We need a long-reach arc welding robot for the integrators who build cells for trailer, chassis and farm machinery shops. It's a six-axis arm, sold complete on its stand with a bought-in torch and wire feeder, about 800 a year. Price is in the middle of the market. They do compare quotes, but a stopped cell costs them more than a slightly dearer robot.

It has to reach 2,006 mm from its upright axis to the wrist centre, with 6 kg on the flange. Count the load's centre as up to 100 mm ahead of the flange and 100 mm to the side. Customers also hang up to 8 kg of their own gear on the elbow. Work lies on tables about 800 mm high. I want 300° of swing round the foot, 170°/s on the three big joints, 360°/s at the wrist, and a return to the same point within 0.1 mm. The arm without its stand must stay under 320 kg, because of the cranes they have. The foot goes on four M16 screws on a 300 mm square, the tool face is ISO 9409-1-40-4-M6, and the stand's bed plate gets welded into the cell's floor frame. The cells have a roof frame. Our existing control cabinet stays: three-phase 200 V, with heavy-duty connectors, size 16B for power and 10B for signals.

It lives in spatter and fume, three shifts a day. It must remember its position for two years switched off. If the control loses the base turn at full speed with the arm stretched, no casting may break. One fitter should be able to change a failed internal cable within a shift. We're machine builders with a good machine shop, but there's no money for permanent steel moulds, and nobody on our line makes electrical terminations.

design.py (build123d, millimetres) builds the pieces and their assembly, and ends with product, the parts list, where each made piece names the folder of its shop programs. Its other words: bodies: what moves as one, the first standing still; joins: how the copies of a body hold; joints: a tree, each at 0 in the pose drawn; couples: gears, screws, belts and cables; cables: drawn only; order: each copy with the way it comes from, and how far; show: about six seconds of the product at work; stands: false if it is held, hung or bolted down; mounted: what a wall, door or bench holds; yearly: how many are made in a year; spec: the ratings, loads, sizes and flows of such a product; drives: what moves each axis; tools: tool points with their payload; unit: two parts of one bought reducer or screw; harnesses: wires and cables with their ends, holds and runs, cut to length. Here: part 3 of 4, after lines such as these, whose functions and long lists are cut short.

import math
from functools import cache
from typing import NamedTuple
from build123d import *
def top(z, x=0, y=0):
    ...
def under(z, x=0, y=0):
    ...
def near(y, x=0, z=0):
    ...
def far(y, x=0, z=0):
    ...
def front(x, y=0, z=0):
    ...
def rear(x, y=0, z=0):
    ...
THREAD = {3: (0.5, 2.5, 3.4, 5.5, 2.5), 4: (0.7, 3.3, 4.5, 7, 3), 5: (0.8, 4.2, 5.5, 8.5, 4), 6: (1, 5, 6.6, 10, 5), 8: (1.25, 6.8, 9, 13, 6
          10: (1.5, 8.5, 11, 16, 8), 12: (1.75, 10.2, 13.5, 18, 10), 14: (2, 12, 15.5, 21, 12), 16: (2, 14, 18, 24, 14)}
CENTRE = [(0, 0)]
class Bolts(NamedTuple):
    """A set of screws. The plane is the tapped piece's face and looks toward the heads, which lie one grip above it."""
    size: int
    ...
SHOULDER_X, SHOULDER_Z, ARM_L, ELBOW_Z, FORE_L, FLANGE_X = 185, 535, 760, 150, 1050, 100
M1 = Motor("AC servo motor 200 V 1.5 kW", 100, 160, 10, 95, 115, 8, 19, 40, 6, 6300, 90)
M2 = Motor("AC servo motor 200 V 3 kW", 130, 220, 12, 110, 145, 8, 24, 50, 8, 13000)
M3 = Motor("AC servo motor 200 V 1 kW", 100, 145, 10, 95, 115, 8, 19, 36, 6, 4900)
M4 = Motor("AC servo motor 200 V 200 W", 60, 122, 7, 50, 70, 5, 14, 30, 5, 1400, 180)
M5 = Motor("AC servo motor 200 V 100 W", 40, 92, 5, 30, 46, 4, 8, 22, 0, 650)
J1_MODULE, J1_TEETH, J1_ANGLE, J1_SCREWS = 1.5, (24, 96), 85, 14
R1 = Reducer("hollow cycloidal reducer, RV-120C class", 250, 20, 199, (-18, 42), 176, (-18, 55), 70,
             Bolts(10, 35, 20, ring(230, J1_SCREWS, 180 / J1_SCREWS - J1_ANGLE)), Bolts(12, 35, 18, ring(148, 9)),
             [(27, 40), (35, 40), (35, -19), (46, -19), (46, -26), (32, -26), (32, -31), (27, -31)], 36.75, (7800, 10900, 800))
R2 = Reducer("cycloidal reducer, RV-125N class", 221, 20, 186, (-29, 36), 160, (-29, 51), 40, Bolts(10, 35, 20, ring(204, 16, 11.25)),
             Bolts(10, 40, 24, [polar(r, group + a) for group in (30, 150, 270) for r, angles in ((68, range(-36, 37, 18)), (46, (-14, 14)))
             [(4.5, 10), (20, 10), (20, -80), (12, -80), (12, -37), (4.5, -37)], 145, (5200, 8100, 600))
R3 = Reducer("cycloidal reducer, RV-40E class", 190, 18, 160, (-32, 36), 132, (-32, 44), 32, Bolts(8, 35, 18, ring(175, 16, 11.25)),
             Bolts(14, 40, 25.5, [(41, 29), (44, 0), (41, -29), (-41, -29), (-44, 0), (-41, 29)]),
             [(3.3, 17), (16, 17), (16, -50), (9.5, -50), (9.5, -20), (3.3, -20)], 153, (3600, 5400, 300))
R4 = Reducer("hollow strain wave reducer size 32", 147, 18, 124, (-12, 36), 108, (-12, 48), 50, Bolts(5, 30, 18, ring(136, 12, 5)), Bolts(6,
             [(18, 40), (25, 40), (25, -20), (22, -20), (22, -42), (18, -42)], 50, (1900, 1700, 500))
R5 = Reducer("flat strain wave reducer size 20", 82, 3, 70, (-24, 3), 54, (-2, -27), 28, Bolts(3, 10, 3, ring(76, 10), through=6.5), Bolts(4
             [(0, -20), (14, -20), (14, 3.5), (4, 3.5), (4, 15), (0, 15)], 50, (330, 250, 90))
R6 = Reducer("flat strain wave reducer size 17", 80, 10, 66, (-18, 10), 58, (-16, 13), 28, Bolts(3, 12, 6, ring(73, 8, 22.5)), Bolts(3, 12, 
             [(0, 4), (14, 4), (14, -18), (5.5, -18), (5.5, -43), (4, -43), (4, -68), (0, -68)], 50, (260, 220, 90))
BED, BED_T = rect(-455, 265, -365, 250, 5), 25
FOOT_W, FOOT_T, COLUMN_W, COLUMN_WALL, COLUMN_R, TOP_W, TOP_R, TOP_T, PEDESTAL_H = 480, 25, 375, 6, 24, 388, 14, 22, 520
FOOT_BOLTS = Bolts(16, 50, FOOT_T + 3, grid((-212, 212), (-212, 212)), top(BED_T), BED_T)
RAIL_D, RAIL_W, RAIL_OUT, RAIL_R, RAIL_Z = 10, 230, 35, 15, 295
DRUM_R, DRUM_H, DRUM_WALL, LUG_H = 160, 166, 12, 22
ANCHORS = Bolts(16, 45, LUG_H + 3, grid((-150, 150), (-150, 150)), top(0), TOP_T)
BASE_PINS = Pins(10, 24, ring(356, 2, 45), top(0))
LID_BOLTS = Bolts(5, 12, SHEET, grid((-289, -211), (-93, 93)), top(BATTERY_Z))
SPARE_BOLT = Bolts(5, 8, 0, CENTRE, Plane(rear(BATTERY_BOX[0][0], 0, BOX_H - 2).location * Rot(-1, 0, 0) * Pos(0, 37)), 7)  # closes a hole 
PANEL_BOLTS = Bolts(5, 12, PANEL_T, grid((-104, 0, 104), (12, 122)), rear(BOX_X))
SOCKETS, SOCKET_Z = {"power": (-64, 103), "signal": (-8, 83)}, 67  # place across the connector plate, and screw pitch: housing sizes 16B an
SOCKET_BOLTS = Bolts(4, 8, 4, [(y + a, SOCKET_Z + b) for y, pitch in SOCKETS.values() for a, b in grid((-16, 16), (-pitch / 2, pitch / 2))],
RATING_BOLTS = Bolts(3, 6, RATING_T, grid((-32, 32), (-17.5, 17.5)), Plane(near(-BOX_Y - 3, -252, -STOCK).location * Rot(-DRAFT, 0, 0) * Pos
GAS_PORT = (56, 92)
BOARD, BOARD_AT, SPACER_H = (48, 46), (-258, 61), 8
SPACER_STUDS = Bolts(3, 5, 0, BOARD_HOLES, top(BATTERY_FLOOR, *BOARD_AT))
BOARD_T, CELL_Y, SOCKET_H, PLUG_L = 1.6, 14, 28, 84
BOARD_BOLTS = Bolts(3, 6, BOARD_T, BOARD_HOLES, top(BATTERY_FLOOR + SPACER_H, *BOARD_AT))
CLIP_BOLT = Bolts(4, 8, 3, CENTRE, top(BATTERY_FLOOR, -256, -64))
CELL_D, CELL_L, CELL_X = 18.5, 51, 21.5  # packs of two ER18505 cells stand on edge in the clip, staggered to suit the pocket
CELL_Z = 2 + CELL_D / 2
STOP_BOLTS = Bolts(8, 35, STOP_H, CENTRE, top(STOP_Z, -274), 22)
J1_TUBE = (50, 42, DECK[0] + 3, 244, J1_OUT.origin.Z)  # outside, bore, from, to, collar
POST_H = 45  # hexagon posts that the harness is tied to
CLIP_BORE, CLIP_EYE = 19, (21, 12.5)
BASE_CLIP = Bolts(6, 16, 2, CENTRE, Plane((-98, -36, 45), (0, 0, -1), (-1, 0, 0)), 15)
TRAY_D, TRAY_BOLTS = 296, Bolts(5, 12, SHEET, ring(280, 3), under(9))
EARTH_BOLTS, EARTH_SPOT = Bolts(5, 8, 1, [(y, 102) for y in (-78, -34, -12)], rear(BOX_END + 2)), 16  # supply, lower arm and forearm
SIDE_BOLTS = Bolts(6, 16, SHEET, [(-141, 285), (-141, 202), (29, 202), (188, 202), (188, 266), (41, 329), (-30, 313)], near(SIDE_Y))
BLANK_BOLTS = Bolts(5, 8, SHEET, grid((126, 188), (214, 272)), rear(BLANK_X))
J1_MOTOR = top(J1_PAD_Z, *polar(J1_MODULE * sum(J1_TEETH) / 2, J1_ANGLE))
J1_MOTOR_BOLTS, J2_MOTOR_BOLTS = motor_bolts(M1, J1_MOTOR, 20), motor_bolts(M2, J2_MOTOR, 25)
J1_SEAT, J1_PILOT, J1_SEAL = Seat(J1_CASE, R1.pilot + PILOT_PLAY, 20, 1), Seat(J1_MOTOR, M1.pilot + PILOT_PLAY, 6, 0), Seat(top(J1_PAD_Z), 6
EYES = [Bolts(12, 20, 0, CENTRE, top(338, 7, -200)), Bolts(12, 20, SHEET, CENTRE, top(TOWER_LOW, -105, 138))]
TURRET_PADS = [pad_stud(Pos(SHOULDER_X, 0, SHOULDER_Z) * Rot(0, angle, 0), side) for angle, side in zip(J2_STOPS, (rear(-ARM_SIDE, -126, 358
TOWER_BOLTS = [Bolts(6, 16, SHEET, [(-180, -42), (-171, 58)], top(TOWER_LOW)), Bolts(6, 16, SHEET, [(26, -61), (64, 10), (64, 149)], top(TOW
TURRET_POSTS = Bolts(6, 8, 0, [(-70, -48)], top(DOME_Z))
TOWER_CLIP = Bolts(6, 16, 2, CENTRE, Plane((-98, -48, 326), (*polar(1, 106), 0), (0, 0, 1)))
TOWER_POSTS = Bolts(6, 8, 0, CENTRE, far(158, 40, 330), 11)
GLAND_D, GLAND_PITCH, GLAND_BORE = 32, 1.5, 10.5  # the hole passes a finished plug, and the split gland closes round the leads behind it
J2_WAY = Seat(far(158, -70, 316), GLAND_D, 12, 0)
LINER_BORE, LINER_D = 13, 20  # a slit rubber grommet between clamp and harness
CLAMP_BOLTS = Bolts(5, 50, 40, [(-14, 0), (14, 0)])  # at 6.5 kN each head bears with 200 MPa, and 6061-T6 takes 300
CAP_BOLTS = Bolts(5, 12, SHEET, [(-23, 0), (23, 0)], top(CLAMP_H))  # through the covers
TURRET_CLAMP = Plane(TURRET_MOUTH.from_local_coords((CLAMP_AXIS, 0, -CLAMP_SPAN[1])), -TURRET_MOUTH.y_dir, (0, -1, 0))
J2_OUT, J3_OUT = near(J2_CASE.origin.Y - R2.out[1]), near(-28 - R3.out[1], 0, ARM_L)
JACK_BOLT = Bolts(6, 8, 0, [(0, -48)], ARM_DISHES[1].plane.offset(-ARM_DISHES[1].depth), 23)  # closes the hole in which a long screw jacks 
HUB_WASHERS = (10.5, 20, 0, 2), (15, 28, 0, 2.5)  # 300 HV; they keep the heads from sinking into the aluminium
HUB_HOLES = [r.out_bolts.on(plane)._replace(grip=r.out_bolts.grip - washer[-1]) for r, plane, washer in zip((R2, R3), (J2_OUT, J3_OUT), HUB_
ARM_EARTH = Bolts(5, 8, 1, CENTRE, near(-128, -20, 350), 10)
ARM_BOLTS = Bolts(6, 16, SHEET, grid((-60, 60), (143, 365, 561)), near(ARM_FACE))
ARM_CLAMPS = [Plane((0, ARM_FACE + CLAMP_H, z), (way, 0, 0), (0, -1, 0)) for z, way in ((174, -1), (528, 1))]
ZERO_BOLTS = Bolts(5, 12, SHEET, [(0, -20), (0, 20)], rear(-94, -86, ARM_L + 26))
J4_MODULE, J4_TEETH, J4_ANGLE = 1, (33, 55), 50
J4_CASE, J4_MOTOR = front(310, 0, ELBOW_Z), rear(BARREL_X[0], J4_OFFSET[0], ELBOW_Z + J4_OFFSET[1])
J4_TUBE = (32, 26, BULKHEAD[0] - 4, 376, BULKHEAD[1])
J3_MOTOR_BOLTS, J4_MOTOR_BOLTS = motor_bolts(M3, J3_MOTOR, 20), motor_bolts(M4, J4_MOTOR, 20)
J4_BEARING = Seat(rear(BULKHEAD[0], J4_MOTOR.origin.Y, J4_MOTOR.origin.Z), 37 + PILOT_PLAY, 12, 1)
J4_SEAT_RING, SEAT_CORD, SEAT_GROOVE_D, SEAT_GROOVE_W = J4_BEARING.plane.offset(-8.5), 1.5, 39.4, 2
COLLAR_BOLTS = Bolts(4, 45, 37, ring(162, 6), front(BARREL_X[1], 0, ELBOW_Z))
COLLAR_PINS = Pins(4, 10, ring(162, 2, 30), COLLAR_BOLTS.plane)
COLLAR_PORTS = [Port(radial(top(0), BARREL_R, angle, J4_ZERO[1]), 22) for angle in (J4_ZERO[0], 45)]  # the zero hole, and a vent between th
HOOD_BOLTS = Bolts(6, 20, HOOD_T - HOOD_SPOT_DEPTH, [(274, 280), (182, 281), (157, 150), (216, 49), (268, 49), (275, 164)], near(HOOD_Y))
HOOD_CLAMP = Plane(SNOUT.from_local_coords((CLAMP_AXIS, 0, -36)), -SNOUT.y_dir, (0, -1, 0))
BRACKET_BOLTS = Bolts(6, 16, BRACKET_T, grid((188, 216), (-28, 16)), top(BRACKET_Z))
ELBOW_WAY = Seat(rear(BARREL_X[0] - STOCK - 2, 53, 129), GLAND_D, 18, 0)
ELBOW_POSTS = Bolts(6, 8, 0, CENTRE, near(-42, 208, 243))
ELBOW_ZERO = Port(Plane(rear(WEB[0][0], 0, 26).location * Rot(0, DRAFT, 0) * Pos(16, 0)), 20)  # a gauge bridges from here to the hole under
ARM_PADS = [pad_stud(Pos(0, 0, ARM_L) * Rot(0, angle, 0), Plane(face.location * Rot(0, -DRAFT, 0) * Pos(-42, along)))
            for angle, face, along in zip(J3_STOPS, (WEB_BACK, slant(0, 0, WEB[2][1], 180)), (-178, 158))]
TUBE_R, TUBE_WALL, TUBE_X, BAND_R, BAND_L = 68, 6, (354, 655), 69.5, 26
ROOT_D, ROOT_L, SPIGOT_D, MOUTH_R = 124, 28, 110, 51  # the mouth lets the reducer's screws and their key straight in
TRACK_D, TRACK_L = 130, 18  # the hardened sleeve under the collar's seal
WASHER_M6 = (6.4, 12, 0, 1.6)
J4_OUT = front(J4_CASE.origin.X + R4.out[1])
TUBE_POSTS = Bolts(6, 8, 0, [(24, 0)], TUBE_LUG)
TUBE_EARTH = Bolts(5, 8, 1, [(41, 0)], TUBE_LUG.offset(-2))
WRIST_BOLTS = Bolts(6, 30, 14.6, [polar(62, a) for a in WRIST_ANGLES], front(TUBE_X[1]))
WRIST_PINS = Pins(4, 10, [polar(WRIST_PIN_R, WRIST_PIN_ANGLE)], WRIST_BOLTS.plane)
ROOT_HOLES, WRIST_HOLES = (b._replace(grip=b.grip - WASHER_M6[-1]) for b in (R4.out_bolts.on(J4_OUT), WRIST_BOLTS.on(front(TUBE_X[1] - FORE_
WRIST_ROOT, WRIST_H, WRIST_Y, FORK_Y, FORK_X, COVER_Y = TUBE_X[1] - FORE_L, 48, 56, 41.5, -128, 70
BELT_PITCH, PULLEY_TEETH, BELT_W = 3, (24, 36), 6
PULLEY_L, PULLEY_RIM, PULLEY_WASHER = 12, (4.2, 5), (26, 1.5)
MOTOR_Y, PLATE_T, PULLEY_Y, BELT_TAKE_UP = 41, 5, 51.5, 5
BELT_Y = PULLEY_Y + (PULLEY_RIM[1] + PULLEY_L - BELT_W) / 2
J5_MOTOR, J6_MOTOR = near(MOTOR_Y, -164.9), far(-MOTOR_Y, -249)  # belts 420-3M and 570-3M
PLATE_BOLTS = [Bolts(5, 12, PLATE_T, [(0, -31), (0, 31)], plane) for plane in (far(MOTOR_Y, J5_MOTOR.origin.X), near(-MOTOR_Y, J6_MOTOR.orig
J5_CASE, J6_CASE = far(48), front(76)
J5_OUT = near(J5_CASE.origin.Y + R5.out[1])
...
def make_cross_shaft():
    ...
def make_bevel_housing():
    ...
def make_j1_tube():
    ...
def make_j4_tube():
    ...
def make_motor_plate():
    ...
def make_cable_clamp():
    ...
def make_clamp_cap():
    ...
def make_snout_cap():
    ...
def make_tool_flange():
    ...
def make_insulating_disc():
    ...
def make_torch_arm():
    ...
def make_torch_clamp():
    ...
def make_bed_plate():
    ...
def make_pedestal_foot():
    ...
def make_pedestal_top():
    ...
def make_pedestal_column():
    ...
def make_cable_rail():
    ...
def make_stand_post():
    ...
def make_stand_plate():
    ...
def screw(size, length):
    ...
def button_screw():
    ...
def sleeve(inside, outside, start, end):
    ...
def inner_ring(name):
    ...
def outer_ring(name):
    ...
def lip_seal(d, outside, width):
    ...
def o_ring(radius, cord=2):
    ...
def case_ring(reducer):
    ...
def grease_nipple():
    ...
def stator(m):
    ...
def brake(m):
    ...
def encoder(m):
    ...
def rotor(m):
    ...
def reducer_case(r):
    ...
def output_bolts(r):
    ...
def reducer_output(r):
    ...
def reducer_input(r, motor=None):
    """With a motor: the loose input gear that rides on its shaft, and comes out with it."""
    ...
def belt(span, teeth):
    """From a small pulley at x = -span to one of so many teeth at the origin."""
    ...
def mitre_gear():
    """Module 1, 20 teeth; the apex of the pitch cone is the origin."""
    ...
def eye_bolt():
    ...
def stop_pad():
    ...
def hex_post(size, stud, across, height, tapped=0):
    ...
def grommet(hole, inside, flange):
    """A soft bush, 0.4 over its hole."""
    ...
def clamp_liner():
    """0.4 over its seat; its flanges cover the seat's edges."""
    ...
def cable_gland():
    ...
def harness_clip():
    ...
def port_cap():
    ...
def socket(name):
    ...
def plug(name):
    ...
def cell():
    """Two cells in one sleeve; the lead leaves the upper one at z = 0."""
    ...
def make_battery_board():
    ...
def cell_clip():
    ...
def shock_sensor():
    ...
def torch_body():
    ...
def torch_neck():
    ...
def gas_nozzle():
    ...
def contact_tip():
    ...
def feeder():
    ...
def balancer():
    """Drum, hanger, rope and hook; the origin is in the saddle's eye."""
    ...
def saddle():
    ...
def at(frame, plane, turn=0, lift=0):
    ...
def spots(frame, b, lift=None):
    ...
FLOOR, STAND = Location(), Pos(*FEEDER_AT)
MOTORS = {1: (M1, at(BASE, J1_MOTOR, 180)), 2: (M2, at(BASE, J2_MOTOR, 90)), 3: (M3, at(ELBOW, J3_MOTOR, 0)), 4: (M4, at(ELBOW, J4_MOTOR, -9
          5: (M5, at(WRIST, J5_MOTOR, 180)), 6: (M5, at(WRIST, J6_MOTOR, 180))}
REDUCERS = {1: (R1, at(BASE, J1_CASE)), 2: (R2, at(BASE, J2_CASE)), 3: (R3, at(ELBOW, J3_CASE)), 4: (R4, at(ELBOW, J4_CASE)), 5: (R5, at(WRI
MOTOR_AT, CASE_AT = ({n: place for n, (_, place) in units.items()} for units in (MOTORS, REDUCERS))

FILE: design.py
J1_ROTOR = at(BASE, J1_MOTOR, J1_ANGLE + 180 / J1_TEETH[0])
J1_PINION_AT, J1_GEAR_AT = J1_ROTOR * Pos(0, 0, 1 - M1.reach), at(BASE, top(196), J1_ANGLE)
J4_PINION_AT = at(ELBOW, front(*J4_MOTOR.origin), J4_ANGLE, 6)
J4_GEAR_AT = at(ELBOW, J4_CASE, J4_ANGLE, -42)
PULLEYS = [at(WRIST, far(PULLEY_Y, J5_MOTOR.origin.X)), at(WRIST, near(-PULLEY_Y, J6_MOTOR.origin.X)), at(HAND, near(-PULLEY_Y))]
LARGE_PULLEY_AT, CROSS_AT, J6_MITRE_AT = at(WRIST, far(PULLEY_Y)), at(HAND, near(0)), at(HAND, front(0), 9)
HUBS = [*PULLEYS, LARGE_PULLEY_AT]
KEYS = [*(p * key_place(4, PULLEY_L / 2) for p in HUBS), J4_GEAR_AT * key_place(22, J4_HUB)]
CLAMPS = [at(BASE, TURRET_CLAMP), *(at(LOWER, plane) for plane in ARM_CLAMPS), at(ELBOW, HOOD_CLAMP)]
CLIPS, GLANDS = [at(BASE, b.plane) for b in (BASE_CLIP, TOWER_CLIP)], [at(BASE, J2_WAY.plane), at(ELBOW, ELBOW_WAY.plane)]
SOCKETS_AT = {name: at(BASE, SOCKET_BOLTS.plane) * Pos(y, SOCKET_Z) for name, (y, _) in SOCKETS.items()}
POSTS = [*spots(BASE, TURRET_POSTS), *spots(BASE, TOWER_POSTS), *spots(FORE, TUBE_POSTS), *spots(ELBOW, ELBOW_POSTS)]
INLETS_AT = [at(frame, port.plane) for frame, port in zip((BASE, BASE, ELBOW, ELBOW, HAND), INLETS.values())]
DRAIN_AT, *OUTLETS_AT = (at(frame, port.plane) for frame, port in zip((BASE, LOWER, LOWER, ELBOW, HAND), OUTLETS.values()))
COLLAR_AT = at(ELBOW, COLLAR_BOLTS.plane)
CELLS_AT = [at(BASE, CLIP_BOLT.plane, turn) * front(CELL_X, CELL_Y, CELL_Z).location for turn in (180, 0)]
NOZZLE = HAND * TORCH * Pos(NECK_START + NECK_RUN[0], 0, -NECK_R) * Rot(0, NECK_BEND, 0) * front(NECK_RUN[1], 0, NECK_R).location

# What each set of screws holds: its body, its frame and its pattern. All are class 12.9, tightened to that class's torque in iron and steel, and to
# class 8.8's in aluminium or on it without a washer; the A356 castings of arm and wrist are T6. Those on and in the insulating disc take 3 N m and thread locker.
# Set screws, posts and the screws of turning parts are set with thread locker; plugs and nipples with thread sealant.
FASTENINGS = {
    "foot": ("base", FLOOR, FOOT_BOLTS), "anchors": ("base", BASE, ANCHORS), "feeder": ("base", STAND * Pos(0, 0, FEEDER_Z), FEEDER_BOLTS),
    "lid": ("base", BASE, LID_BOLTS), "spare": ("base", BASE, SPARE_BOLT), "panel": ("base", BASE, PANEL_BOLTS), "sockets": ("base", BASE, SOCKET_BOLTS), "stop": ("base", BASE, STOP_BOLTS),
    "board": ("base", BASE, BOARD_BOLTS), "clip": ("base", BASE, CLIP_BOLT), "earth": ("base", BASE, EARTH_BOLTS), "base clip": ("base", BASE, BASE_CLIP), "tray": ("base", BASE, TRAY_BOLTS),
    "J1 output": ("base", CASE_AT[1], output_bolts(R1)), "J1 case": ("turret", CASE_AT[1], R1.case_bolts), "J1 gear": ("J1 input", J1_GEAR_AT, GEAR_BOLTS),
    "J1 motor": ("turret", BASE, J1_MOTOR_BOLTS), "tower clip": ("turret", BASE, TOWER_CLIP),
    "tower low": ("turret", BASE, TOWER_BOLTS[0]), "tower high": ("turret", BASE, TOWER_BOLTS[1]), "side": ("turret", BASE, SIDE_BOLTS), "blank": ("turret", BASE, BLANK_BOLTS),
    **{f"clamp {n}": (body, place, CLAMP_BOLTS) for n, (body, place) in enumerate(zip(("turret", "lower arm", "lower arm", "elbow"), CLAMPS), 1)},
    **{f"cap {n}": (body, place, CAP_BOLTS) for n, (body, place) in enumerate(zip(("turret", "lower arm", "lower arm"), CLAMPS), 1)},
    "J2 case": ("turret", CASE_AT[2], R2.case_bolts), "J2 motor": ("turret", BASE, J2_MOTOR_BOLTS), "J2 input": ("J2 rotor", MOTOR_AT[2], SHAFT_BOLTS[M2]),
    "J2 output": ("lower arm", LOWER, R2.out_bolts.on(J2_OUT)), "arm cover": ("lower arm", LOWER, ARM_BOLTS), "zero": ("lower arm", LOWER, ZERO_BOLTS),
    "J3 output": ("lower arm", LOWER, R3.out_bolts.on(J3_OUT)), "J3 case": ("elbow", CASE_AT[3], R3.case_bolts), "J3 motor": ("elbow", ELBOW, J3_MOTOR_BOLTS),
    "J3 input": ("J3 rotor", MOTOR_AT[3], SHAFT_BOLTS[M3]), "J4 case": ("elbow", CASE_AT[4], R4.case_bolts), "J4 motor": ("elbow", ELBOW, J4_MOTOR_BOLTS),
    "collar": ("elbow", ELBOW, COLLAR_BOLTS), "hood": ("elbow", ELBOW, HOOD_BOLTS), "bracket": ("elbow", ELBOW, BRACKET_BOLTS),
    "J4 output": ("forearm", CASE_AT[4], output_bolts(R4)), "wrist": ("forearm", FORE, WRIST_BOLTS),
    "J5 motor": ("forearm", MOTOR_AT[5], WRIST_MOTOR_BOLTS), "J6 motor": ("forearm", MOTOR_AT[6], WRIST_MOTOR_BOLTS),
    "J5 plate": ("forearm", WRIST, PLATE_BOLTS[0]), "J6 plate": ("forearm", WRIST, PLATE_BOLTS[1]), "J5 case": ("forearm", CASE_AT[5], R5.case_bolts),
    "housing": ("wrist", HAND, HOUSING_BOLTS), "near cover": ("forearm", WRIST, COVER_BOLTS[0]), "far cover": ("forearm", WRIST, COVER_BOLTS[1]),
    "J5 output": ("wrist", HAND, R5.out_bolts.on(J5_OUT)), "J6 case": ("wrist", CASE_AT[6], R6.case_bolts),
    "J6 output": ("flange", CASE_AT[6], output_bolts(R6)), "disc": ("flange", HAND, TOOL_BOLTS), "sensor": ("flange", HAND, SENSOR_BOLTS), "holder": ("flange", HAND, HOLDER_BOLTS),
    "torch": ("flange", HAND * TORCH, TORCH_BOLTS), "pinch": ("flange", HAND * TORCH, PINCH_BOLTS), "arm earth": ("lower arm", LOWER, ARM_EARTH),
    "tube earth": ("forearm", FORE, TUBE_EARTH), "jack": ("lower arm", LOWER, JACK_BOLT), "J3 zero": ("elbow", ELBOW, ELBOW_ZERO.thread),
    "J4 zero": ("elbow", COLLAR_AT, COLLAR_PORTS[0].thread), "collar vent": ("elbow", COLLAR_AT, COLLAR_PORTS[1].thread),
}
# Dowels likewise, with the piece that each set is pressed into.
DOWELLED = {"base": ("base", BASE, BASE_PINS, "Pedestal top"), "collar": ("elbow", ELBOW, COLLAR_PINS, "Elbow housing"), "wrist": ("forearm", FORE, WRIST_PINS, "Forearm tube"),
            "holder": ("flange", HAND, HOLDER_PINS, "Shock sensor"), "clamp": ("flange", HAND * TORCH, TORCH_PINS, "Torch clamp"), "torch": ("flange", HAND * TORCH, TORCH_KEY, "Torch clamp")}


def screws(size, length):
    return [place * screw(size, length) for _, frame, b in FASTENINGS.values() if b[:2] == (size, length) for place in spots(frame, b)]


def dowels(size, length):
    return [at(frame, s.plane, 0, -length / 2) * sleeve(0, size, 0, length) for _, frame, p, _ in DOWELLED.values() if p[:2] == (size, length) for s in p.tight]


def grubs(b, *frames):
    return [place * sleeve(0, b.size, -b.length, 0) for frame in frames for place in spots(frame, b)]


if __name__ == "__main__":
    clamp, cap, cover, gasket, motor_plate, stand_plate = make_cable_clamp(), make_clamp_cap(), make_wrist_cover(), make_cover_gasket(), make_motor_plate(), make_stand_plate()
    assembly = Compound(children=[
        FLOOR * make_bed_plate(),  # Bed plate-1
        Pos(0, 0, BED_T) * make_pedestal_foot(),  # Pedestal foot-1

        Pos(0, 0, BED_T + FOOT_T) * make_pedestal_column(),  # Pedestal column-1
        BASE * make_pedestal_top(),  # Pedestal top-1
        Pos(-COLUMN_W / 2, 0, RAIL_Z) * make_cable_rail(),  # Cable rail-1
        *[p * sleeve(17, 30, 0, 3) for p in spots(FLOOR, FOOT_BOLTS, FOOT_T) + spots(BASE, ANCHORS, LUG_H)],  # Washer
        BASE * make_base(),  # Base-1
        BASE * make_battery_lid(),  # Battery lid-1
        BASE * make_connector_plate(),  # Connector plate-1
        at(BASE, RATING_BOLTS.plane) * make_rating_plate(),  # Rating plate-1
        BASE * make_stop_block(),  # Stop block-1
        BASE * make_cable_tray(),  # Cable tray-1
        at(BASE, top(J1_TUBE[2])) * make_j1_tube(),  # J1 cable tube-1
        *[at(BASE, plane) * grommet(J1_TUBE[1], 38, 46) for plane in (under(J1_TUBE[2]), top(J1_TUBE[3]))],  # J1 bush
        at(BASE, BOARD_BOLTS.plane) * make_battery_board(),  # Battery board-1
        *[p * hex_post(3, 5, 5.5, SPACER_H, 6) for p in spots(BASE, SPACER_STUDS)],  # Board spacer
        at(BASE, CLIP_BOLT.plane) * cell_clip(),  # Cell clip-1
        *[place * cell() for place in CELLS_AT],  # Cell
        SOCKETS_AT["power"] * socket("power"),  # Supply socket-1
        SOCKETS_AT["signal"] * socket("signal"),  # Signal socket-1
        SOCKETS_AT["power"] * Pos(0, 0, SOCKET_H) * plug("power"),  # Supply plug-1
        SOCKETS_AT["signal"] * Pos(0, 0, SOCKET_H) * plug("signal"),  # Signal plug-1
        at(BASE, SOCKET_BOLTS.plane) * Pos(*GAS_PORT) * port_cap(),  # Port cap-1
        *[p * hex_post(6, 8, 10, POST_H) for p in POSTS],  # Tie post
        *[p * harness_clip() for p in CLIPS],  # Harness clip
        BASE * make_turret(),  # Turret-1
        BASE * make_motor_cover(),  # Motor cover-1
        BASE * make_side_cover(),  # Side cover-1
        BASE * make_blanking_plate(),  # Blanking plate-1
        *[p * eye_bolt() for b in EYES for p in spots(BASE, b)],  # Lifting eye
        *[at(frame, b.plane) * stop_pad() for frame, pads in ((BASE, TURRET_PADS), (LOWER, ARM_PADS)) for b in pads],  # Stop pad
        *[p * cable_gland() for p in GLANDS],  # Cable gland
        *[p * clamp for p in CLAMPS],  # Cable clamp
        *[p * clamp_liner() for p in CLAMPS],  # Clamp liner
        *[p * cap for p in CLAMPS[:3]],  # Clamp cap
        CLAMPS[3] * make_snout_cap(),  # Snout cap-1
        *[p * grease_nipple() for p in INLETS_AT],  # Grease nipple
        *[p * sleeve(0, 6, -6, 0) for p in OUTLETS_AT],  # Grease plug
        DRAIN_AT * sleeve(0, 12, -12, 0),  # Drain plug-1
        at(BASE, J1_SEAL.plane) * lip_seal(J1_TUBE[0], J1_SEAL.d, J1_SEAL.depth),  # J1 seal-1
        CASE_AT[1] * reducer_case(R1),  # J1 reducer case-1
        CASE_AT[1] * reducer_output(R1),  # J1 reducer output-1
        CASE_AT[1] * Rot(0, 0, -J1_ANGLE) * reducer_input(R1),  # J1 reducer input-1
        CASE_AT[1] * Pos(0, 0, O_RING_Z) * case_ring(R1),  # J1 O-ring-1
        at(BASE, FACE_SEALS[1][0], 0, -FACE_GROOVE_DEPTH / 2) * o_ring(FACE_SEALS[1][1]),  # J1 face ring-1
        J1_GEAR_AT * make_j1_gear(),  # J1 centre gear-1
        J1_PINION_AT * make_j1_pinion(),  # J1 pinion-1
        J1_ROTOR * rotor(M1),  # J1 rotor-1
        MOTOR_AT[1] * stator(M1),  # J1 stator-1
        MOTOR_AT[1] * brake(M1),  # J1 brake-1
        MOTOR_AT[1] * encoder(M1),  # J1 encoder-1
        CASE_AT[2] * reducer_case(R2),  # J2 reducer case-1
        at(LOWER, J2_OUT, 0, -R2.out[1]) * reducer_output(R2),  # J2 reducer output-1
        CASE_AT[2] * Rot(0, 0, -90) * reducer_input(R2, M2),  # J2 reducer input-1
        CASE_AT[2] * Pos(0, 0, O_RING_Z) * case_ring(R2),  # J2 O-ring-1
        at(LOWER, FACE_SEALS[2][0], 0, -FACE_GROOVE_DEPTH / 2) * o_ring(FACE_SEALS[2][1]),  # J2 face ring-1
        MOTOR_AT[2] * rotor(M2),  # J2 rotor-1
        MOTOR_AT[2] * stator(M2),  # J2 stator-1
        MOTOR_AT[2] * brake(M2),  # J2 brake-1
        MOTOR_AT[2] * encoder(M2),  # J2 encoder-1
        LOWER * make_lower_arm(),  # Lower arm-1
        *[p * sleeve(*HUB_WASHERS[0]) for p in spots(LOWER, HUB_HOLES[0])],  # J2 washer
        *[p * sleeve(*HUB_WASHERS[1]) for p in spots(LOWER, HUB_HOLES[1])],  # J3 washer
        LOWER * make_arm_cover(),  # Arm cover-1
        LOWER * make_zero_plate(),  # Zero plate-1
        ELBOW * make_elbow_housing(),  # Elbow housing-1
        ELBOW * make_cable_hood(),  # Cable hood-1
        ELBOW * make_equipment_bracket(),  # Equipment bracket-1
        CASE_AT[3] * reducer_case(R3),  # J3 reducer case-1
        at(LOWER, J3_OUT, 0, -R3.out[1]) * reducer_output(R3),  # J3 reducer output-1
        CASE_AT[3] * reducer_input(R3, M3),  # J3 reducer input-1
        CASE_AT[3] * Pos(0, 0, O_RING_Z) * case_ring(R3),  # J3 O-ring-1
        at(LOWER, FACE_SEALS[3][0], 0, -FACE_GROOVE_DEPTH / 2) * o_ring(FACE_SEALS[3][1]),  # J3 face ring-1
        MOTOR_AT[3] * rotor(M3),  # J3 rotor-1
        MOTOR_AT[3] * stator(M3),  # J3 stator-1
        MOTOR_AT[3] * brake(M3),  # J3 brake-1
        MOTOR_AT[3] * encoder(M3),  # J3 encoder-1
        CASE_AT[4] * reducer_case(R4),  # J4 reducer case-1
        CASE_AT[4] * reducer_output(R4),  # J4 reducer output-1
        CASE_AT[4] * Rot(0, 0, J4_ANGLE) * reducer_input(R4),  # J4 reducer input-1
        CASE_AT[4] * Pos(0, 0, O_RING_Z) * case_ring(R4),  # J4 O-ring-1
        J4_GEAR_AT * make_j4_gear(),  # J4 gear-1
        J4_PINION_AT * make_j4_pinion(),  # J4 pinion-1
        at(ELBOW, J4_BEARING.plane, 0, -J4_BEARING.depth) * inner_ring("6805"),  # Pinion bearing inner-1
        at(ELBOW, J4_BEARING.plane, 0, -J4_BEARING.depth) * outer_ring("6805"),  # Pinion bearing outer-1
        at(ELBOW, J4_SEAT_RING) * o_ring((J4_BEARING.d + SEAT_GROOVE_D) / 4, SEAT_CORD),  # J4 seat ring-1
        J4_PINION_AT * Pos(0, 0, -6) * Rot(0, 180, 0) * rotor(M4),  # J4 rotor-1
        MOTOR_AT[4] * stator(M4),  # J4 stator-1
        MOTOR_AT[4] * brake(M4),  # J4 brake-1
        MOTOR_AT[4] * encoder(M4),  # J4 encoder-1
        at(FORE, front(J4_TUBE[2])) * make_j4_tube(),  # J4 cable tube-1
        *[at(FORE, plane) * grommet(J4_TUBE[1], 22, 29) for plane in (rear(J4_TUBE[2]), front(J4_TUBE[3]))],  # J4 bush
        at(FORE, J4_OUT) * lip_seal(J4_TUBE[0], R4.bore + 0.1, 7),  # J4 tube seal-1
        COLLAR_AT * make_seal_collar(),  # Seal collar-1
        at(ELBOW, COLLAR_BOLTS.plane, 0, 48) * lip_seal(TRACK_D, 150, 10),  # J4 seal-1
        at(FORE, front(TUBE_X[0] + ROOT_L - TRACK_L)) * make_seal_sleeve(),  # Seal sleeve-1
        FORE * make_forearm_tube(),  # Forearm tube-1
        WRIST * make_wrist_support(),  # Wrist support-1
        *[at(WRIST, b.plane) * gasket for b in COVER_BOLTS],  # Cover gasket
        *[at(WRIST, b.plane, 0, GASKET_T) * cover for b in COVER_BOLTS],  # Wrist cover
        *[MOTOR_AT[n] * motor_plate for n in (5, 6)],  # Motor plate
        MOTOR_AT[5] * Rot(0, 0, 180) * rotor(M5),  # J5 rotor-1
        MOTOR_AT[5] * stator(M5),  # J5 stator-1
        MOTOR_AT[5] * brake(M5),  # J5 brake-1
        MOTOR_AT[5] * encoder(M5),  # J5 encoder-1
        MOTOR_AT[6] * Rot(0, 0, 180) * rotor(M5),  # J6 rotor-1
        MOTOR_AT[6] * stator(M5),  # J6 stator-1
        MOTOR_AT[6] * brake(M5),  # J6 brake-1
        MOTOR_AT[6] * encoder(M5),  # J6 encoder-1
        *[p * make_pulley() for p in PULLEYS],  # Pulley
        LARGE_PULLEY_AT * make_large_pulley(),  # Large pulley-1
        *[p * Pos(0, 0, PULLEY_L) * make_pulley_washer() for p in HUBS],  # Pulley washer
        *[p * parallel_key() for p in KEYS],  # Key
        at(WRIST, far(BELT_Y)) * belt(-J5_MOTOR.origin.X, PULLEY_TEETH[1]),  # J5 belt-1
        at(WRIST, near(-BELT_Y)) * belt(-J6_MOTOR.origin.X, PULLEY_TEETH[0]),  # J6 belt-1
        CASE_AT[5] * reducer_case(R5),  # J5 reducer case-1
        at(HAND, J5_CASE) * reducer_output(R5),  # J5 reducer output-1
        CASE_AT[5] * reducer_input(R5),  # J5 reducer input-1
        CROSS_AT * make_bevel_housing(),  # Bevel housing-1
        CROSS_AT * make_cross_shaft(),  # Cross shaft-1
        *[CROSS_AT * Pos(0, 0, z) * inner_ring("688") for z in CROSS_BEARINGS],  # Cross bearing inner
        *[CROSS_AT * Pos(0, 0, z) * outer_ring("688") for z in CROSS_BEARINGS],  # Cross bearing outer
        CROSS_AT * Pos(0, 0, CROSS_BEARINGS[1] - 1) * lip_seal(*CROSS_SEAL),  # Cross shaft seal-1
        *[p * mitre_gear() for p in (CROSS_AT, J6_MITRE_AT)],  # Mitre gear
        *[at(p, MITRE_PIN.plane, 0, -MITRE_PIN.depth) * sleeve(MITRE_PIN_BORE, MITRE_PIN.d, 0, MITRE_PIN.depth) for p in (CROSS_AT, J6_MITRE_AT)],  # Mitre pin
        CROSS_AT * Pos(0, 0, FORK_Y) * inner_ring("6812"),  # Wrist bearing inner-1
        CROSS_AT * Pos(0, 0, FORK_Y) * outer_ring("6812"),  # Wrist bearing outer-1
        HAND * make_wrist_body(),  # Wrist body-1
        at(HAND, front(26)) * inner_ring("608"),  # J6 bearing inner-1
        at(HAND, front(26)) * outer_ring("608"),  # J6 bearing outer-1
        CASE_AT[6] * reducer_case(R6),  # J6 reducer case-1
        CASE_AT[6] * reducer_output(R6),  # J6 reducer output-1
        CASE_AT[6] * Rot(0, 0, 9) * reducer_input(R6),  # J6 reducer input-1
        at(HAND, front(FLANGE_X - FLANGE_T)) * make_tool_flange(),  # Tool flange-1
        at(HAND, front(FLANGE_X - 6, DOWEL_R)) * sleeve(0, 6, 0, 12),  # Dowel-1
        at(HAND, TOOL_BOLTS.plane) * make_insulating_disc(),  # Insulating disc-1
        *[p * sleeve(*WASHER_M6) for p in spots(HAND, TOOL_BOLTS, DISC_HOLES.grip)],  # Disc washer
        *[p * sleeve(*WASHER_M6) for p in spots(FORE, ROOT_HOLES) + spots(WRIST, WRIST_HOLES)],  # Forearm washer
        at(HAND, SENSOR_BOLTS.plane) * shock_sensor(),  # Shock sensor-1
        HAND * make_torch_arm(),  # Torch arm-1
        HAND * TORCH * make_torch_clamp(),  # Torch clamp-1
        HAND * TORCH * torch_body(),  # Torch body-1
        HAND * TORCH * torch_neck(),  # Torch neck-1
        NOZZLE * gas_nozzle(),  # Gas nozzle-1
        NOZZLE * contact_tip(),  # Contact tip-1
        *[STAND * Pos(0, 0, z) * stand_plate for z in (0, FEEDER_Z - STAND_T)],  # Stand plate
        STAND * Pos(0, 0, STAND_T) * make_stand_post(),  # Stand post-1
        STAND * Pos(0, 0, FEEDER_Z) * feeder(),  # Wire feeder-1
        Pos(*SADDLE_AT) * Pos(0, 0, SADDLE_EYE) * balancer(),  # Balancer-1
        Pos(*SADDLE_AT) * saddle(),  # Cable saddle-1
        *dowels(4, 10),  # Pin 4x10
        *dowels(10, 24),  # Pin 10x24
        *[p * button_screw() for p in [hub * Pos(0, 0, PULLEY_L + PULLEY_WASHER[1]) for hub in HUBS] + spots(BASE, RATING_BOLTS)],  # Button screw
        *grubs(J4_GRUBS, J4_PINION_AT) + grubs(J4_GEAR_GRUB, J4_GEAR_AT),  # Set screw M4x5
        *grubs(J1_GRUB, J1_PINION_AT),  # Set screw M5x6
        *screws(3, 6),  # Screw M3x6
        *screws(3, 10),  # Screw M3x10
        *screws(3, 12),  # Screw M3x12
        *screws(3, 16),  # Screw M3x16
        *screws(4, 8),  # Screw M4x8
        *screws(4, 10),  # Screw M4x10
        *screws(4, 12),  # Screw M4x12
        *screws(4, 14),  # Screw M4x14
        *screws(4, 45),  # Screw M4x45
        *screws(5, 8),  # Screw M5x8
        *screws(5, 12),  # Screw M5x12
        *screws(5, 16),  # Screw M5x16
        *screws(5, 20),  # Screw M5x20
        *screws(5, 30),  # Screw M5x30
        *screws(5, 40),  # Screw M5x40
        *screws(5, 50),  # Screw M5x50
        *screws(6, 8),  # Screw M6x8
        *screws(6, 16),  # Screw M6x16
        *screws(6, 20),  # Screw M6x20
        *screws(6, 25),  # Screw M6x25
        *screws(6, 30),  # Screw M6x30
        *screws(6, 50),  # Screw M6x50
        *screws(8, 20),  # Screw M8x20
        *screws(8, 25),  # Screw M8x25
        *screws(8, 35),  # Screw M8x35
        *screws(8, 60),  # Screw M8x60
        *screws(10, 25),  # Screw M10x25
        *screws(10, 35),  # Screw M10x35
        *screws(10, 40),  # Screw M10x40
        *screws(12, 35),  # Screw M12x35
        *screws(14, 40),  # Screw M14x40
        *screws(16, 45),  # Screw M16x45
        *screws(16, 50),  # Screw M16x50
    ])


# ================================================================ the product
def one(*names):
    return [f"{name}-1" for name in names]


def some(name, *numbers):
    return [f"{name}-{n}" for n in numbers]


def copy_names(table, piece):
    names, counts = {}, {}
    for key, (_, _, b, *_) in table.items():
        first = counts.get(b[:2], 0)
        counts[b[:2]] = first + len(b.points)
        names[key] = some(piece.format(*b[:2]), *range(first + 1, counts[b[:2]] + 1))
    return names


def point(frame, *p):
    return [round(v, 4) for v in (frame * Pos(*p)).position]


def way(frame, *d):
    return [round(v, 7) for v in (frame * Pos(*d)).position - frame.position]


def threads(*sets, male=False):
    return [{"male": male, "d": b.size, "pitch": THREAD[b.size][0], "from": point(b.plane.location, x, y, 0), "to": point(b.plane.location, x, y, -(b.length if male else b.thread_depth))}
            for b in sets for x, y in b.points]


def made(material, finish, *names):
    return {name: {"folder": name.lower().replace(" ", "_"), "material": material, "finish": finish} for name in names}


def bought(name, finish, material, grams, **more):
    return {"bought": name, "finish": finish, "material": material, "grams": grams, **more}


def drive_pieces(n):
    m, r = MOTORS[n][0], REDUCERS[n][0]
    motor, gear = f"{m.name} with 24 V brake and absolute encoder, J{n}", f"{r.name}, {r.ratio}:1, with main bearing and seal"
    pieces = {f"J{n} {part}": bought(motor, finish, "steel", round(m.grams * share))
              for part, finish, share in (("stator", "black paint", 0.55), ("rotor", "steel", 0.22), ("brake", "black paint", 0.19), ("encoder", "black plastic", 0.04))}
    pieces |= {f"J{n} reducer {part}": bought(gear, finish, "steel", grams) for part, finish, grams in zip(("case", "output", "input"), ("blackened steel", "steel", "steel"), r.grams)}
    pieces[f"J{n} reducer output"]["threads"] = threads(output_bolts(r))
    if m in SHAFT_BOLTS:
        pieces[f"J{n} rotor"]["threads"] = threads(SHAFT_BOLTS[m])
    if r.name in INPUT_BOLTS:
        pieces[f"J{n} reducer input"]["threads"] = threads(INPUT_BOLTS[r.name])
    if n <= 4:
        pieces[f"J{n} O-ring"] = {"bought": f"ORING {r.pilot - 3.2:g}x2", "material": "rubber NBR"}
    if n <= 3:
        pieces[f"J{n} face ring"] = {"bought": f"ORING {2 * FACE_SEALS[n][1] - 2}x2", "material": "rubber NBR"}
    return pieces


def bearing_pieces(name, size):
    unit = bought("sealed ball bearing 6812-2RS C3", "steel", "steel", 52) if size == "6812" else {"bought": f"BEARING {size}"}
    return {f"{name} inner": unit, f"{name} outer": unit}


def fixed(n):
    return one(f"J{n} stator", f"J{n} brake", f"J{n} encoder")


def motor(n):
    return fixed(n) + one(f"J{n} rotor")


def reducer(n):
    return one(f"J{n} reducer case", f"J{n} reducer output", f"J{n} reducer input")


def hinge(name, on, moves, frame, axis, *span):
    return {"name": name, "type": "hinge", "on": on, "moves": moves, "at": point(frame, 0, 0, 0), "axis": way(frame, *axis), **({"range": list(span)} if span else {})}


def put(copies, frame=None, side=None, travel=0, **more):
    copies = [c if c[0] == "@" or c[-1].isdigit() else f"{c}-1" for c in ([copies] if isinstance(copies, str) else copies)]
    return {"put": copies, **({"from": way(frame, *side), "travel": travel} if side else {}), **more}


def fasten(key, travel=0):
    _, frame, b = FASTENINGS[key]
    return put(SCREWS[key], frame * b.plane.location, Z, travel or b.length + 2)


def dowel(key):
    _, frame, p, _ = DOWELLED[key]
    return put(PINS[key], frame * p.plane.location, Z, p.length)


def nipple(n):
    return put(f"Grease nipple-{n}", INLETS_AT[n - 1], Z, 20)


def grease_plug(n):
    return put(f"Grease plug-{n}", OUTLETS_AT[n - 1], Z, 20)


def keyed_pulley(n, copy):
    hub = HUBS[n - 1]
    return put(f"Key-{n}", hub, X, 10), put(copy, hub, Z, 30), put(f"Pulley washer-{n}", hub, Z, 10), put(f"Button screw-{n}", hub, Z, 10)


def close_clamp(n, cap):
    return put(f"Clamp liner-{n}", CLAMPS[n - 1], Z, 60), put(cap, CLAMPS[n - 1], Z, 60), fasten(f"clamp {n}", 80)


def swing_in(key, spread, copies=None):
    """Each screw of a set comes in from the side, from spread times its radius, and then along its axis."""
    _, frame, b = FASTENINGS[key]
    face = frame * b.plane.location
    return [put(copy, path=[way(face, 0, 0, b.length + 2), way(face, (spread - 1) * x, (spread - 1) * y, 0)]) for copy, (x, y) in zip(copies or SCREWS[key], b.points)]


def group(name, *steps):
    return {"group": name, "steps": list(steps)}


def bushes(n, frame, out, back):
    return put(f"J{n} bush-1", frame, back, 20), put(f"J{n} bush-2", frame, out, 20)


def geared_motor(n):
    return group(f"J{n} motor", put(motor(n)), put(f"J{n} reducer input", MOTOR_AT[n], DOWN, 60), fasten(f"J{n} input"))


def bearing(name, n=1):
    return [f"{name} inner-{n}", f"{name} outer-{n}"]


X, Y, Z, BACK, NEAR, DOWN = (1, 0, 0), (0, 1, 0), (0, 0, 1), (-1, 0, 0), (0, -1, 0), (0, 0, -1)
IVORY, GREY = "#e4e4d6 paint", "#4d5559 paint"
SCREWS, PINS = copy_names(FASTENINGS, "Screw M{}x{}"), copy_names(DOWELLED, "Pin {}x{}")
WASHERS = {n: some(f"J{n} washer", *range(1, len(holes.points) + 1)) for n, holes in zip((2, 3), HUB_HOLES)}
ROOT_WASHERS, WRIST_WASHERS = some("Forearm washer", *range(1, 9)), some("Forearm washer", *range(9, 15))

PIECES = {
    **made("mild steel S235", GREY, "Bed plate", "Pedestal foot", "Pedestal column", "Pedestal top", "Cable rail"),
    **made("mild steel S235", "black paint", "Stand plate", "Stand post", "Connector plate"),
    **made("ductile iron", IVORY, "Base", "Turret"),
    **made("aluminium A356", IVORY, "Lower arm", "Elbow housing", "Cable hood", "Forearm tube", "Wrist support", "Wrist cover", "Wrist body"),
    **made("steel DC01", IVORY, "Battery lid", "Motor cover", "Side cover", "Blanking plate", "Arm cover", "Zero plate"),
    **made("structural steel S355", IVORY, "Equipment bracket"), **made("mild steel S235", "zinc steel", "Motor plate"), **made("steel DC01", "zinc steel", "Pulley washer"),
    **made("aluminium 5052-H32", "aluminium", "Rating plate"), **made("rubber NBR", "black rubber", "Cover gasket"),
    **made("structural steel S355", "blackened steel", "Stop block"), **made("steel DC01", "black paint", "Cable tray"),
    **made("steel C45", "steel", "J1 cable tube", "J4 cable tube", "Seal sleeve", "Cross shaft", "Bevel housing", "Tool flange"),
    **made("case-hardening steel 16MnCr5", "steel", "J1 pinion", "J1 centre gear", "J4 pinion", "J4 gear"),
    **made("aluminium 6061-T6", IVORY, "Seal collar"), **made("aluminium 6061-T6", "aluminium", "Pulley", "Large pulley", "Torch arm", "Torch clamp"),
    **made("aluminium 6061-T6", "black anodised aluminium", "Cable clamp", "Clamp cap", "Snout cap"), **made("phenolic laminate", "#c9c2b4 plastic", "Insulating disc"), **made("FR4", "green", "Battery board"),
    **{name: piece for n in MOTORS for name, piece in drive_pieces(n).items()},
    **bearing_pieces("Pinion bearing", "6805"), **bearing_pieces("Cross bearing", "688"), **bearing_pieces("Wrist bearing", "6812"), **bearing_pieces("J6 bearing", "608"),
    **{f"Screw M{b.size}x{b.length}": {"bought": f"ISO4762 M{b.size}x{b.length}", "finish": "zinc steel" if b.size == 16 else "blackened steel"} for _, _, b in FASTENINGS.values()},
    **{f"Set screw {size}": {"bought": f"ISO4026 {size}"} for size in ("M4x5", "M5x6")}, **{f"Pin {size}": {"bought": f"ISO2338 {size}"} for size in ("4x10", "10x24")},
    "Grease plug": {"bought": "ISO4026 M6x6", "finish": "zinc steel"}, "Drain plug": {"bought": "ISO4026 M12x12", "finish": "zinc steel"},
    "Button screw": {"bought": "ISO7380 M3x6", "finish": "blackened steel"}, "Mitre pin": bought("slotted spring pin ISO 8752 3x16", "blackened steel", "steel", 0.6), "Forearm washer": {"bought": "ISO7089 M6"},
    "Key": bought("parallel key DIN 6885 A 3x3x8", "steel", "steel", 0.5),
    "Washer": {"bought": "ISO7089 M16"}, **{f"J{n} washer": {"bought": f"ISO7089 M{size}", "finish": "blackened steel"} for n, size in ((2, 10), (3, 14))},
    "Disc washer": {"bought": "ISO7089 M6"}, "Dowel": {"bought": "ISO2338 6x12"},
    "J1 seal": bought("rotary shaft seal 50x65x8", "black rubber", "rubber NBR", 18),
    "J4 seal": bought("rotary shaft seal 130x150x10", "black rubber", "rubber NBR", 55),
    "J4 tube seal": bought("rotary shaft seal 32x50x7", "black rubber", "rubber NBR", 14),
    "Cross shaft seal": bought("rotary shaft seal 10x14x3", "black rubber", "rubber NBR", 0.5),
    "J5 belt": bought("toothed belt 420-3M-6", "black rubber", "rubber CR", 6),
    "J6 belt": bought("toothed belt 570-3M-6", "black rubber", "rubber CR", 8),
    "Mitre gear": bought("mitre gear, module 1, 20 hardened teeth, hub drilled for a pin", "steel", "steel", 22),
    "Lifting eye": bought("eye bolt DIN 580 M12", "zinc steel", "steel", 180, threads=threads(EYES[0].on(top(0)), male=True)),
    "Stop pad": bought("urethane buffer 36x26 with M8 steel stud", "#d8c878 plastic", "polyurethane", 45, threads=threads(TURRET_PADS[0].on(top(0)), male=True)),
    "J4 seat ring": {"bought": f"ORING 37x{SEAT_CORD}", "material": "rubber NBR"},
    "Clamp liner": bought(f"slit grommet {LINER_BORE}/{LINER_D}", "black rubber", "rubber NBR", 4),
    "Harness clip": bought(f"rubber-lined clip DIN 3016, {CLIP_BORE} x 15", "zinc steel", "steel", 18),
    "Tie post": bought("hexagon spacer M6x45", "zinc steel", "steel", 30, threads=threads(Bolts(6, 8, 0, CENTRE), male=True)),
    "Board spacer": bought("hexagon spacer M3x8, male-female", "brass", "brass", 2, threads=threads(Bolts(3, 5, 0, CENTRE), male=True) + threads(Bolts(3, 5, 0, CENTRE, top(SPACER_H)))),
    "Cell": bought("lithium cell pack ER18505-2P 3.6 V, 8 Ah, with plug lead", "#7a2d5c plastic", "steel", 60),
    "Cell clip": bought("clip for two 18 mm cells", "white plastic", "PA6", 7),
    "Supply socket": bought("modular heavy-duty connector 16B", "dark grey paint", "aluminium", 220), "Signal socket": bought("heavy-duty connector 10B, 42 poles", "dark grey paint", "aluminium", 170),
    "Supply plug": bought("modular heavy-duty connector 16B", "dark grey paint", "aluminium", 310), "Signal plug": bought("heavy-duty connector 10B, 42 poles", "dark grey paint", "aluminium", 240),

    "Port cap": bought("push-in blanking plug 20", "#d9d86a plastic", "LDPE", 12),
    "Cable gland": bought("split cable gland M32x1.5 with slit insert for 9 to 11", "black plastic", "PA6", 25,
                          threads=[{"male": True, "d": GLAND_D, "pitch": GLAND_PITCH, "from": [0, 0, 0], "to": [0, 0, -10]}]),
    "J1 bush": bought("cable bush 42/38", "black rubber", "rubber NBR", 6), "J4 bush": bought("cable bush 26/22", "black rubber", "rubber NBR", 3),
    "Grease nipple": bought("grease nipple DIN 71412 A M6", "zinc steel", "steel", 3, threads=threads(Bolts(6, 6, 0, CENTRE), male=True)),
    "Shock sensor": bought("torch shock sensor", "aluminium", "aluminium", 630, threads=threads(HOLDER_BOLTS.on(top(SENSOR_L)))),
    **{name: bought("robot MIG torch 350 A", finish, material, grams) for name, finish, material, grams in (
        ("Torch body", "black plastic", "brass", 650), ("Torch neck", "chrome", "copper", 200), ("Gas nozzle", "chrome", "copper", 90), ("Contact tip", "copper", "copper", 35))},
    "Wire feeder": bought("four-roll wire feeder", "#23262b paint", "steel", 9000, threads=threads(FEEDER_BOLTS)),
    "Balancer": bought("tool balancer 3 kg with rope and hook", "white plastic", "steel", 900),
    "Cable saddle": bought("cable saddle 28", "#e0cf4a plastic", "PA6", 60),
}

BODIES = {
    "base": one("Bed plate", "Base", "J1 reducer output"),
    "turret": one("Turret", "Motor cover", "Side cover", "Blanking plate", "Cable gland", "Cable clamp", "Clamp liner", "Clamp cap", "J1 seal", "J1 reducer case", "J1 O-ring", "J2 reducer case", "J2 O-ring")
    + some("Stop pad", 1, 2) + some("Grease nipple", 1, 2) + some("Lifting eye", 1, 2) + some("Tie post", 1, 2) + some("Harness clip", 2) + fixed(1) + fixed(2),
    "lower arm": one("Lower arm", "Arm cover", "Zero plate", "J2 reducer output", "J3 reducer output", "J2 face ring", "J3 face ring")
    + some("Cable clamp", 2, 3) + some("Clamp liner", 2, 3) + some("Clamp cap", 2, 3) + some("Stop pad", 3, 4) + some("Grease plug", 1, 2) + WASHERS[2] + WASHERS[3],
    "elbow": one("Elbow housing", "Cable hood", "Snout cap", "Equipment bracket", "J3 reducer case", "J3 O-ring", "J4 reducer case", "J4 O-ring", "Pinion bearing outer", "J4 cable tube")
    + one("Seal collar", "J4 seal", "J4 seat ring") + ["Cable gland-2", "Cable clamp-4", "Clamp liner-4", "Tie post-4", "Grease plug-3"]
    + some("J4 bush", 1, 2) + some("Grease nipple", 3, 4) + fixed(3) + fixed(4),
    "forearm": one("Forearm tube", "Seal sleeve", "J4 reducer output", "J4 tube seal", "Wrist support", "J5 reducer case", "Wrist bearing outer", "J5 belt", "J6 belt")
    + some("Tie post", 3) + some("Wrist cover", 1, 2) + some("Cover gasket", 1, 2) + some("Motor plate", 1, 2) + ROOT_WASHERS + WRIST_WASHERS + fixed(5) + fixed(6),
    "wrist": one("Wrist body", "J5 reducer output", "Bevel housing", "Cross shaft seal", "Wrist bearing inner", "J6 bearing outer", "J6 reducer case")
    + some("Cross bearing outer", 1, 2) + ["Grease nipple-5", "Grease plug-4"],
    "flange": one("Tool flange", "J6 reducer output", "Dowel", "Insulating disc", "Shock sensor", "Torch arm", "Torch clamp", "Torch body", "Torch neck", "Gas nozzle", "Contact tip")
    + some("Disc washer", 1, 2, 3, 4),
    "J1 input": one("J1 reducer input", "J1 centre gear"), "J1 rotor": one("J1 rotor", "J1 pinion", "Set screw M5x6"),
    "J2 rotor": one("J2 rotor", "J2 reducer input"), "J3 rotor": one("J3 rotor", "J3 reducer input"),
    "J4 input": one("J4 reducer input", "J4 gear") + ["Key-5", "Set screw M4x5-3"], "J4 rotor": one("J4 rotor", "J4 pinion", "Pinion bearing inner") + some("Set screw M4x5", 1, 2),
    "J5 input": one("J5 reducer input", "Large pulley"), "J5 rotor": one("J5 rotor", "Pulley"),
    "J6 input": one("J6 reducer input", "J6 bearing inner") + ["Mitre gear-2", "Mitre pin-2"], "J6 rotor": ["J6 rotor-1", "Pulley-2"],
    "cross shaft": one("Cross shaft", "Mitre gear", "Mitre pin") + some("Cross bearing inner", 1, 2) + ["Pulley-3"],
}
for table, names in ((FASTENINGS, SCREWS), (DOWELLED, PINS)):
    for key, (body, *_) in table.items():
        BODIES[body] += names[key]
for n, body in enumerate(("J5 rotor", "J6 rotor", "cross shaft", "J5 input"), 1):
    BODIES[body] += [f"Key-{n}", f"Pulley washer-{n}", f"Button screw-{n}"]

TURRET_STEPS = group(
    "turret", put("Turret"), group("J1 unit", put(reducer(1)), put("J1 O-ring", in_place="opened"), put("J1 centre gear", BASE, Z, 30), fasten("J1 gear")),
    put("@J1 unit", BASE, DOWN, 80), fasten("J1 case"), put("Cable clamp", CLAMPS[0], Z, 70), *(put(f"Stop pad-{n}", at(BASE, b.plane), Z, 30) for n, b in enumerate(TURRET_PADS, 1)))
ELBOW_STEPS = group(
    "elbow", put("Elbow housing"), put("J4 cable tube", ELBOW, X, 110), put("J4 seat ring", in_place="opened"), dowel("collar"),
    group("J3 unit", put(reducer(3)[:2]), put("J3 O-ring", in_place="opened")), put("@J3 unit", ELBOW, NEAR, 130), fasten("J3 case"),
    geared_motor(3), put("@J3 motor", ELBOW, Y, 120), fasten("J3 motor"), nipple(3), fasten("J3 zero"),
    group("J4 unit", put(reducer(4)), put("J4 O-ring", in_place="opened"), put("Key-5", J4_GEAR_AT, X, 10), put("J4 gear", ELBOW, BACK, 30), put("Set screw M4x5-3", J4_GEAR_AT, Y, 15)),
    put("@J4 unit", ELBOW, X, 130), fasten("J4 case"), put("J4 tube seal", ELBOW, X, 40), *bushes(4, ELBOW, X, BACK),
    group("J4 motor", put("J4 pinion"), put(bearing("Pinion bearing"), ELBOW, BACK, 100), put(motor(4), ELBOW, BACK, 40), put(some("Set screw M4x5", 1, 2), J4_PINION_AT, Y, 15)),
    put("@J4 motor", ELBOW, BACK, 280), fasten("J4 motor"), nipple(4), grease_plug(3), put("Tie post-4", ELBOW, NEAR, 90), put("Cable clamp-4", ELBOW, NEAR, 20))
WRIST_STEPS = group(
    "wrist", put("Wrist support"), put("Wrist body", HAND, X, 130), put(reducer(5), WRIST, Y, 50), fasten("J5 case"), fasten("J5 output", 100),
    group("J6 unit", put(reducer(6)), put(bearing("J6 bearing"), HAND, BACK, 40), put("Mitre gear-2", HAND, BACK, 30), put("Mitre pin-2", J6_MITRE_AT, Y, 20)),
    put("@J6 unit", HAND, X, 90), fasten("J6 case"), put("Tool flange", HAND, X, 20), fasten("J6 output"), put("Dowel", HAND, X, 20),
    group("cross drive", put("Bevel housing"), put(bearing("Wrist bearing"), WRIST, NEAR, 30), put("Cross shaft seal", WRIST, NEAR, 20), put("Cross shaft", WRIST, Y, 60),
          put(bearing("Cross bearing"), WRIST, Y, 30), put(bearing("Cross bearing", 2), WRIST, NEAR, 30), put("Mitre gear", WRIST, Y, 30), put("Mitre pin", CROSS_AT, Y, 20),
          *keyed_pulley(3, "Pulley-3")),
    put("@cross drive", WRIST, NEAR, 70), fasten("housing"), *keyed_pulley(4, "Large pulley"), nipple(5), grease_plug(4),
    *(step for n, side in ((5, Y), (6, NEAR)) for step in (
        group(f"J{n} motor", put(motor(n)), put(f"Motor plate-{n - 4}", WRIST, side, 40), fasten(f"J{n} motor"), *keyed_pulley(n - 4, f"Pulley-{n - 4}")),
        # each belt is looped over the washers with its motor slid in, and is tensioned in the slots
        put(f"@J{n} motor", WRIST, side, 130), put(f"J{n} belt", in_place="wound"), fasten(f"J{n} plate"))))
ROBOT_STEPS = group(
    "robot", put("Base"), put("J1 cable tube", BASE, Z, 90), put("J1 face ring", BASE, Z, 150), put("Drain plug", DRAIN_AT, Z, 20),
    put("Stop block", BASE, Z, 60), fasten("stop"), TURRET_STEPS, put("@turret", BASE, Z, 150), fasten("J1 output"), put("J1 seal", BASE, Z, 30), *bushes(1, BASE, Z, DOWN),
    group("J1 motor", put(motor(1)), put("J1 pinion", BASE, DOWN, 40), put("Set screw M5x6-1", J1_PINION_AT, Y, 15)), put("@J1 motor", BASE, Z, 480), fasten("J1 motor"),
    put("Tie post", BASE, Z, 200), nipple(1), put("Tie post-2", BASE, Y, 20),
    group("J2 unit", put(reducer(2)[:2]), put("J2 O-ring", in_place="opened")), put("@J2 unit", BASE, NEAR, 100), fasten("J2 case"),
    geared_motor(2), put("@J2 motor", BASE, Y, 120), fasten("J2 motor"), nipple(2),
    # the base harness is drawn up through J1; its clips are bent round it, and then they, its lugs and its gland are screwed on
    put("Harness clip", BASE, DOWN, 70), fasten("base clip", 220), fasten("earth", 160), put("Harness clip-2", BASE, Z, 200), fasten("tower clip"), put("Cable gland", BASE, Y, 20),
    put("Cable tray", BASE, DOWN, 30), fasten("tray"),
    put(some("Board spacer", 1, 2, 3, 4), BASE, Z, 60), put("Battery board", BASE, Z, 60), fasten("board", 70), put("Cell clip", BASE, Z, 60), fasten("clip", 60), put(some("Cell", 1, 2), BASE, Z, 60),
    group("panel", put("Connector plate"), put(["Supply socket", "Signal socket"], BASE, BACK, 30), fasten("sockets"), put("Port cap", BASE, BACK, 20)), put("@panel", BASE, BACK, 40), fasten("panel"),
    group("arm", put("Lower arm"), put(["J2 face ring", "J3 face ring"], LOWER, Y, 30), fasten("jack"), grease_plug(1), grease_plug(2),
          put(some("Cable clamp", 2, 3), LOWER, NEAR, 70), *(put(f"Stop pad-{n}", at(LOWER, b.plane), Z, 20) for n, b in enumerate(ARM_PADS, 3))),
    put("@arm", LOWER, NEAR, 60), put(WASHERS[2], LOWER, NEAR, 20), fasten("J2 output"), put("Zero plate", LOWER, BACK, 20), fasten("zero"),
    ELBOW_STEPS, put("@elbow", ELBOW, Y, 80), put(WASHERS[3], LOWER, NEAR, 20), fasten("J3 output"),
    # the arm harness is laid into its open clamps from the side
    fasten("arm earth", 80), put("Cable gland-2", ELBOW, BACK, 20), *(step for n, cap in enumerate([*some("Clamp cap", 1, 2, 3), "Snout cap"], 1) for step in close_clamp(n, cap)),
    group("collar", put("Seal collar"), put("J4 seal", ELBOW, X, 20), fasten("J4 zero"), fasten("collar vent")), put("@collar", ELBOW, X, 70), fasten("collar"),
    group("tube", put("Forearm tube"), put("Seal sleeve", FORE, BACK, 40), dowel("wrist")), put("@tube", FORE, X, 60), put(ROOT_WASHERS, FORE, X, 300), fasten("J4 output", 320),
    # the wrist harness goes through J4 from the elbow, its small plugs first
    put("Tie post-3", FORE, X, 20), fasten("tube earth"),
    WRIST_STEPS, put("@wrist", FORE, X, 40), *swing_in("wrist", 1.6, WRIST_WASHERS), *swing_in("wrist", 1.6),
    put("Side cover", BASE, NEAR, 80), fasten("side"), fasten("cap 1"), put("Arm cover", LOWER, NEAR, 80), fasten("arm cover"), fasten("cap 2"), fasten("cap 3"),
    put("Cable hood", ELBOW, NEAR, 80), fasten("hood"), put("Equipment bracket", ELBOW, Z, 100), fasten("bracket"),
    put("Cover gasket-1", WRIST, NEAR, 30), put("Wrist cover-1", WRIST, NEAR, 30), fasten("near cover"), put("Cover gasket-2", WRIST, Y, 30), put("Wrist cover-2", WRIST, Y, 30), fasten("far cover"),
    put("Motor cover", path=[[0, 0, 45], [-320, 0, 0]]), fasten("tower low"), fasten("tower high"), put("Blanking plate", BASE, BACK, 20), fasten("blank"),
    put(some("Lifting eye", 1, 2), BASE, Z, 30), put("Battery lid", BASE, Z, 20), fasten("lid"), fasten("spare"),
    put("Rating plate", BASE, NEAR, 20), put(some("Button screw", 5, 6, 7, 8), at(BASE, RATING_BOLTS.plane), Z, 10))
ORDER = [
    put("Bed plate"),
    group("pedestal", put("Pedestal foot"), put("Pedestal column", FLOOR, Z, 30), put("Pedestal top", FLOOR, Z, 30), put("Cable rail", FLOOR, BACK, 30)),
    put("@pedestal", FLOOR, Z, 50), put(some("Washer", 1, 2, 3, 4), FLOOR, Z, 20), fasten("foot"), dowel("base"),
    ROBOT_STEPS, put("@robot", FLOOR, Z, 100), *swing_in("anchors", 1.8, some("Washer", 5, 6, 7, 8)), *swing_in("anchors", 1.8), put(["Supply plug", "Signal plug"], BASE, BACK, 40),
    put("Insulating disc", HAND, X, 20), put(some("Disc washer", 1, 2, 3, 4), HAND, X, 20), fasten("disc"),
    group("sensor", put("Shock sensor"), dowel("holder")), put("@sensor", HAND, X, 20), fasten("sensor", 130), put("Torch arm", HAND, X, 20), fasten("holder"),
    group("torch clamp", put("Torch clamp"), dowel("clamp"), dowel("torch")), put("@torch clamp", HAND * TORCH, Z, 20), fasten("torch"), put("Torch body", HAND * TORCH, BACK, 80), fasten("pinch"),
    put("Torch neck", HAND * TORCH, X, 20), put("Contact tip", NOZZLE, Z, 20), put("Gas nozzle", NOZZLE, Z, 100),
    group("stand", put("Stand plate"), put("Stand post", FLOOR, Z, 30), put("Stand plate-2", FLOOR, Z, 30), put("Wire feeder", FLOOR, Z, 30), fasten("feeder")), put("@stand", FLOOR, Y, 100),
    put("Balancer", FLOOR, Y, 100), put("Cable saddle", in_place="opened"),  # it is the balancer's snap hook that opens
]


# ================================================================ wiring; inside the arm
# Supply rails. The first three are fused in the controller's cabinet, whose stop button drops the amplifiers' contactor and with it the brakes:
#   200 V three-phase from one servo amplifier an axis (9, 18, 6, 1.6, 1.1 and 1.1 A; peaks three times that), on the power socket;
#   24 V, one brake output an axis (0.8 A for J1 to J3, 0.3 A for J4 to J6), on the power socket;
#   5 V, 0.1 A an encoder, and one serial pair an encoder, on the signal socket;
#   3.6 V, 0.1 mA an encoder, from the battery board, where each cell has a 50 mA fuse.
# The shock sensor's contact reaches its input through the torch's hose pack. Base, lower arm and forearm have earth wires; turret and elbow are earthed by their motors.
# Each encoder's screen runs from a pole of the signal socket to the encoder's FG pin; the battery's wires run beside its cable.
# The power socket's frame takes the base's earth wire and four modules: poles, amps a contact, and what each carries
MODULES = {"A": (4, 40, ["J2"]), "B": (8, 16, ["J1", "J3"]), "C": (12, 10, ["J4", "J5", "J6"]), "D": (12, 10, ["brakes"])}
MODULE_PITCH = 14.7
MOTOR_WIRES = {1: ("AWG16", 9, 0.8), 2: ("4 mm2", 18, 0.8), 3: ("AWG18", 6, 0.8), 4: ("AWG22", 1.6, 0.3), 5: ("AWG24", 1.1, 0.3), 6: ("AWG24", 1.1, 0.3)}
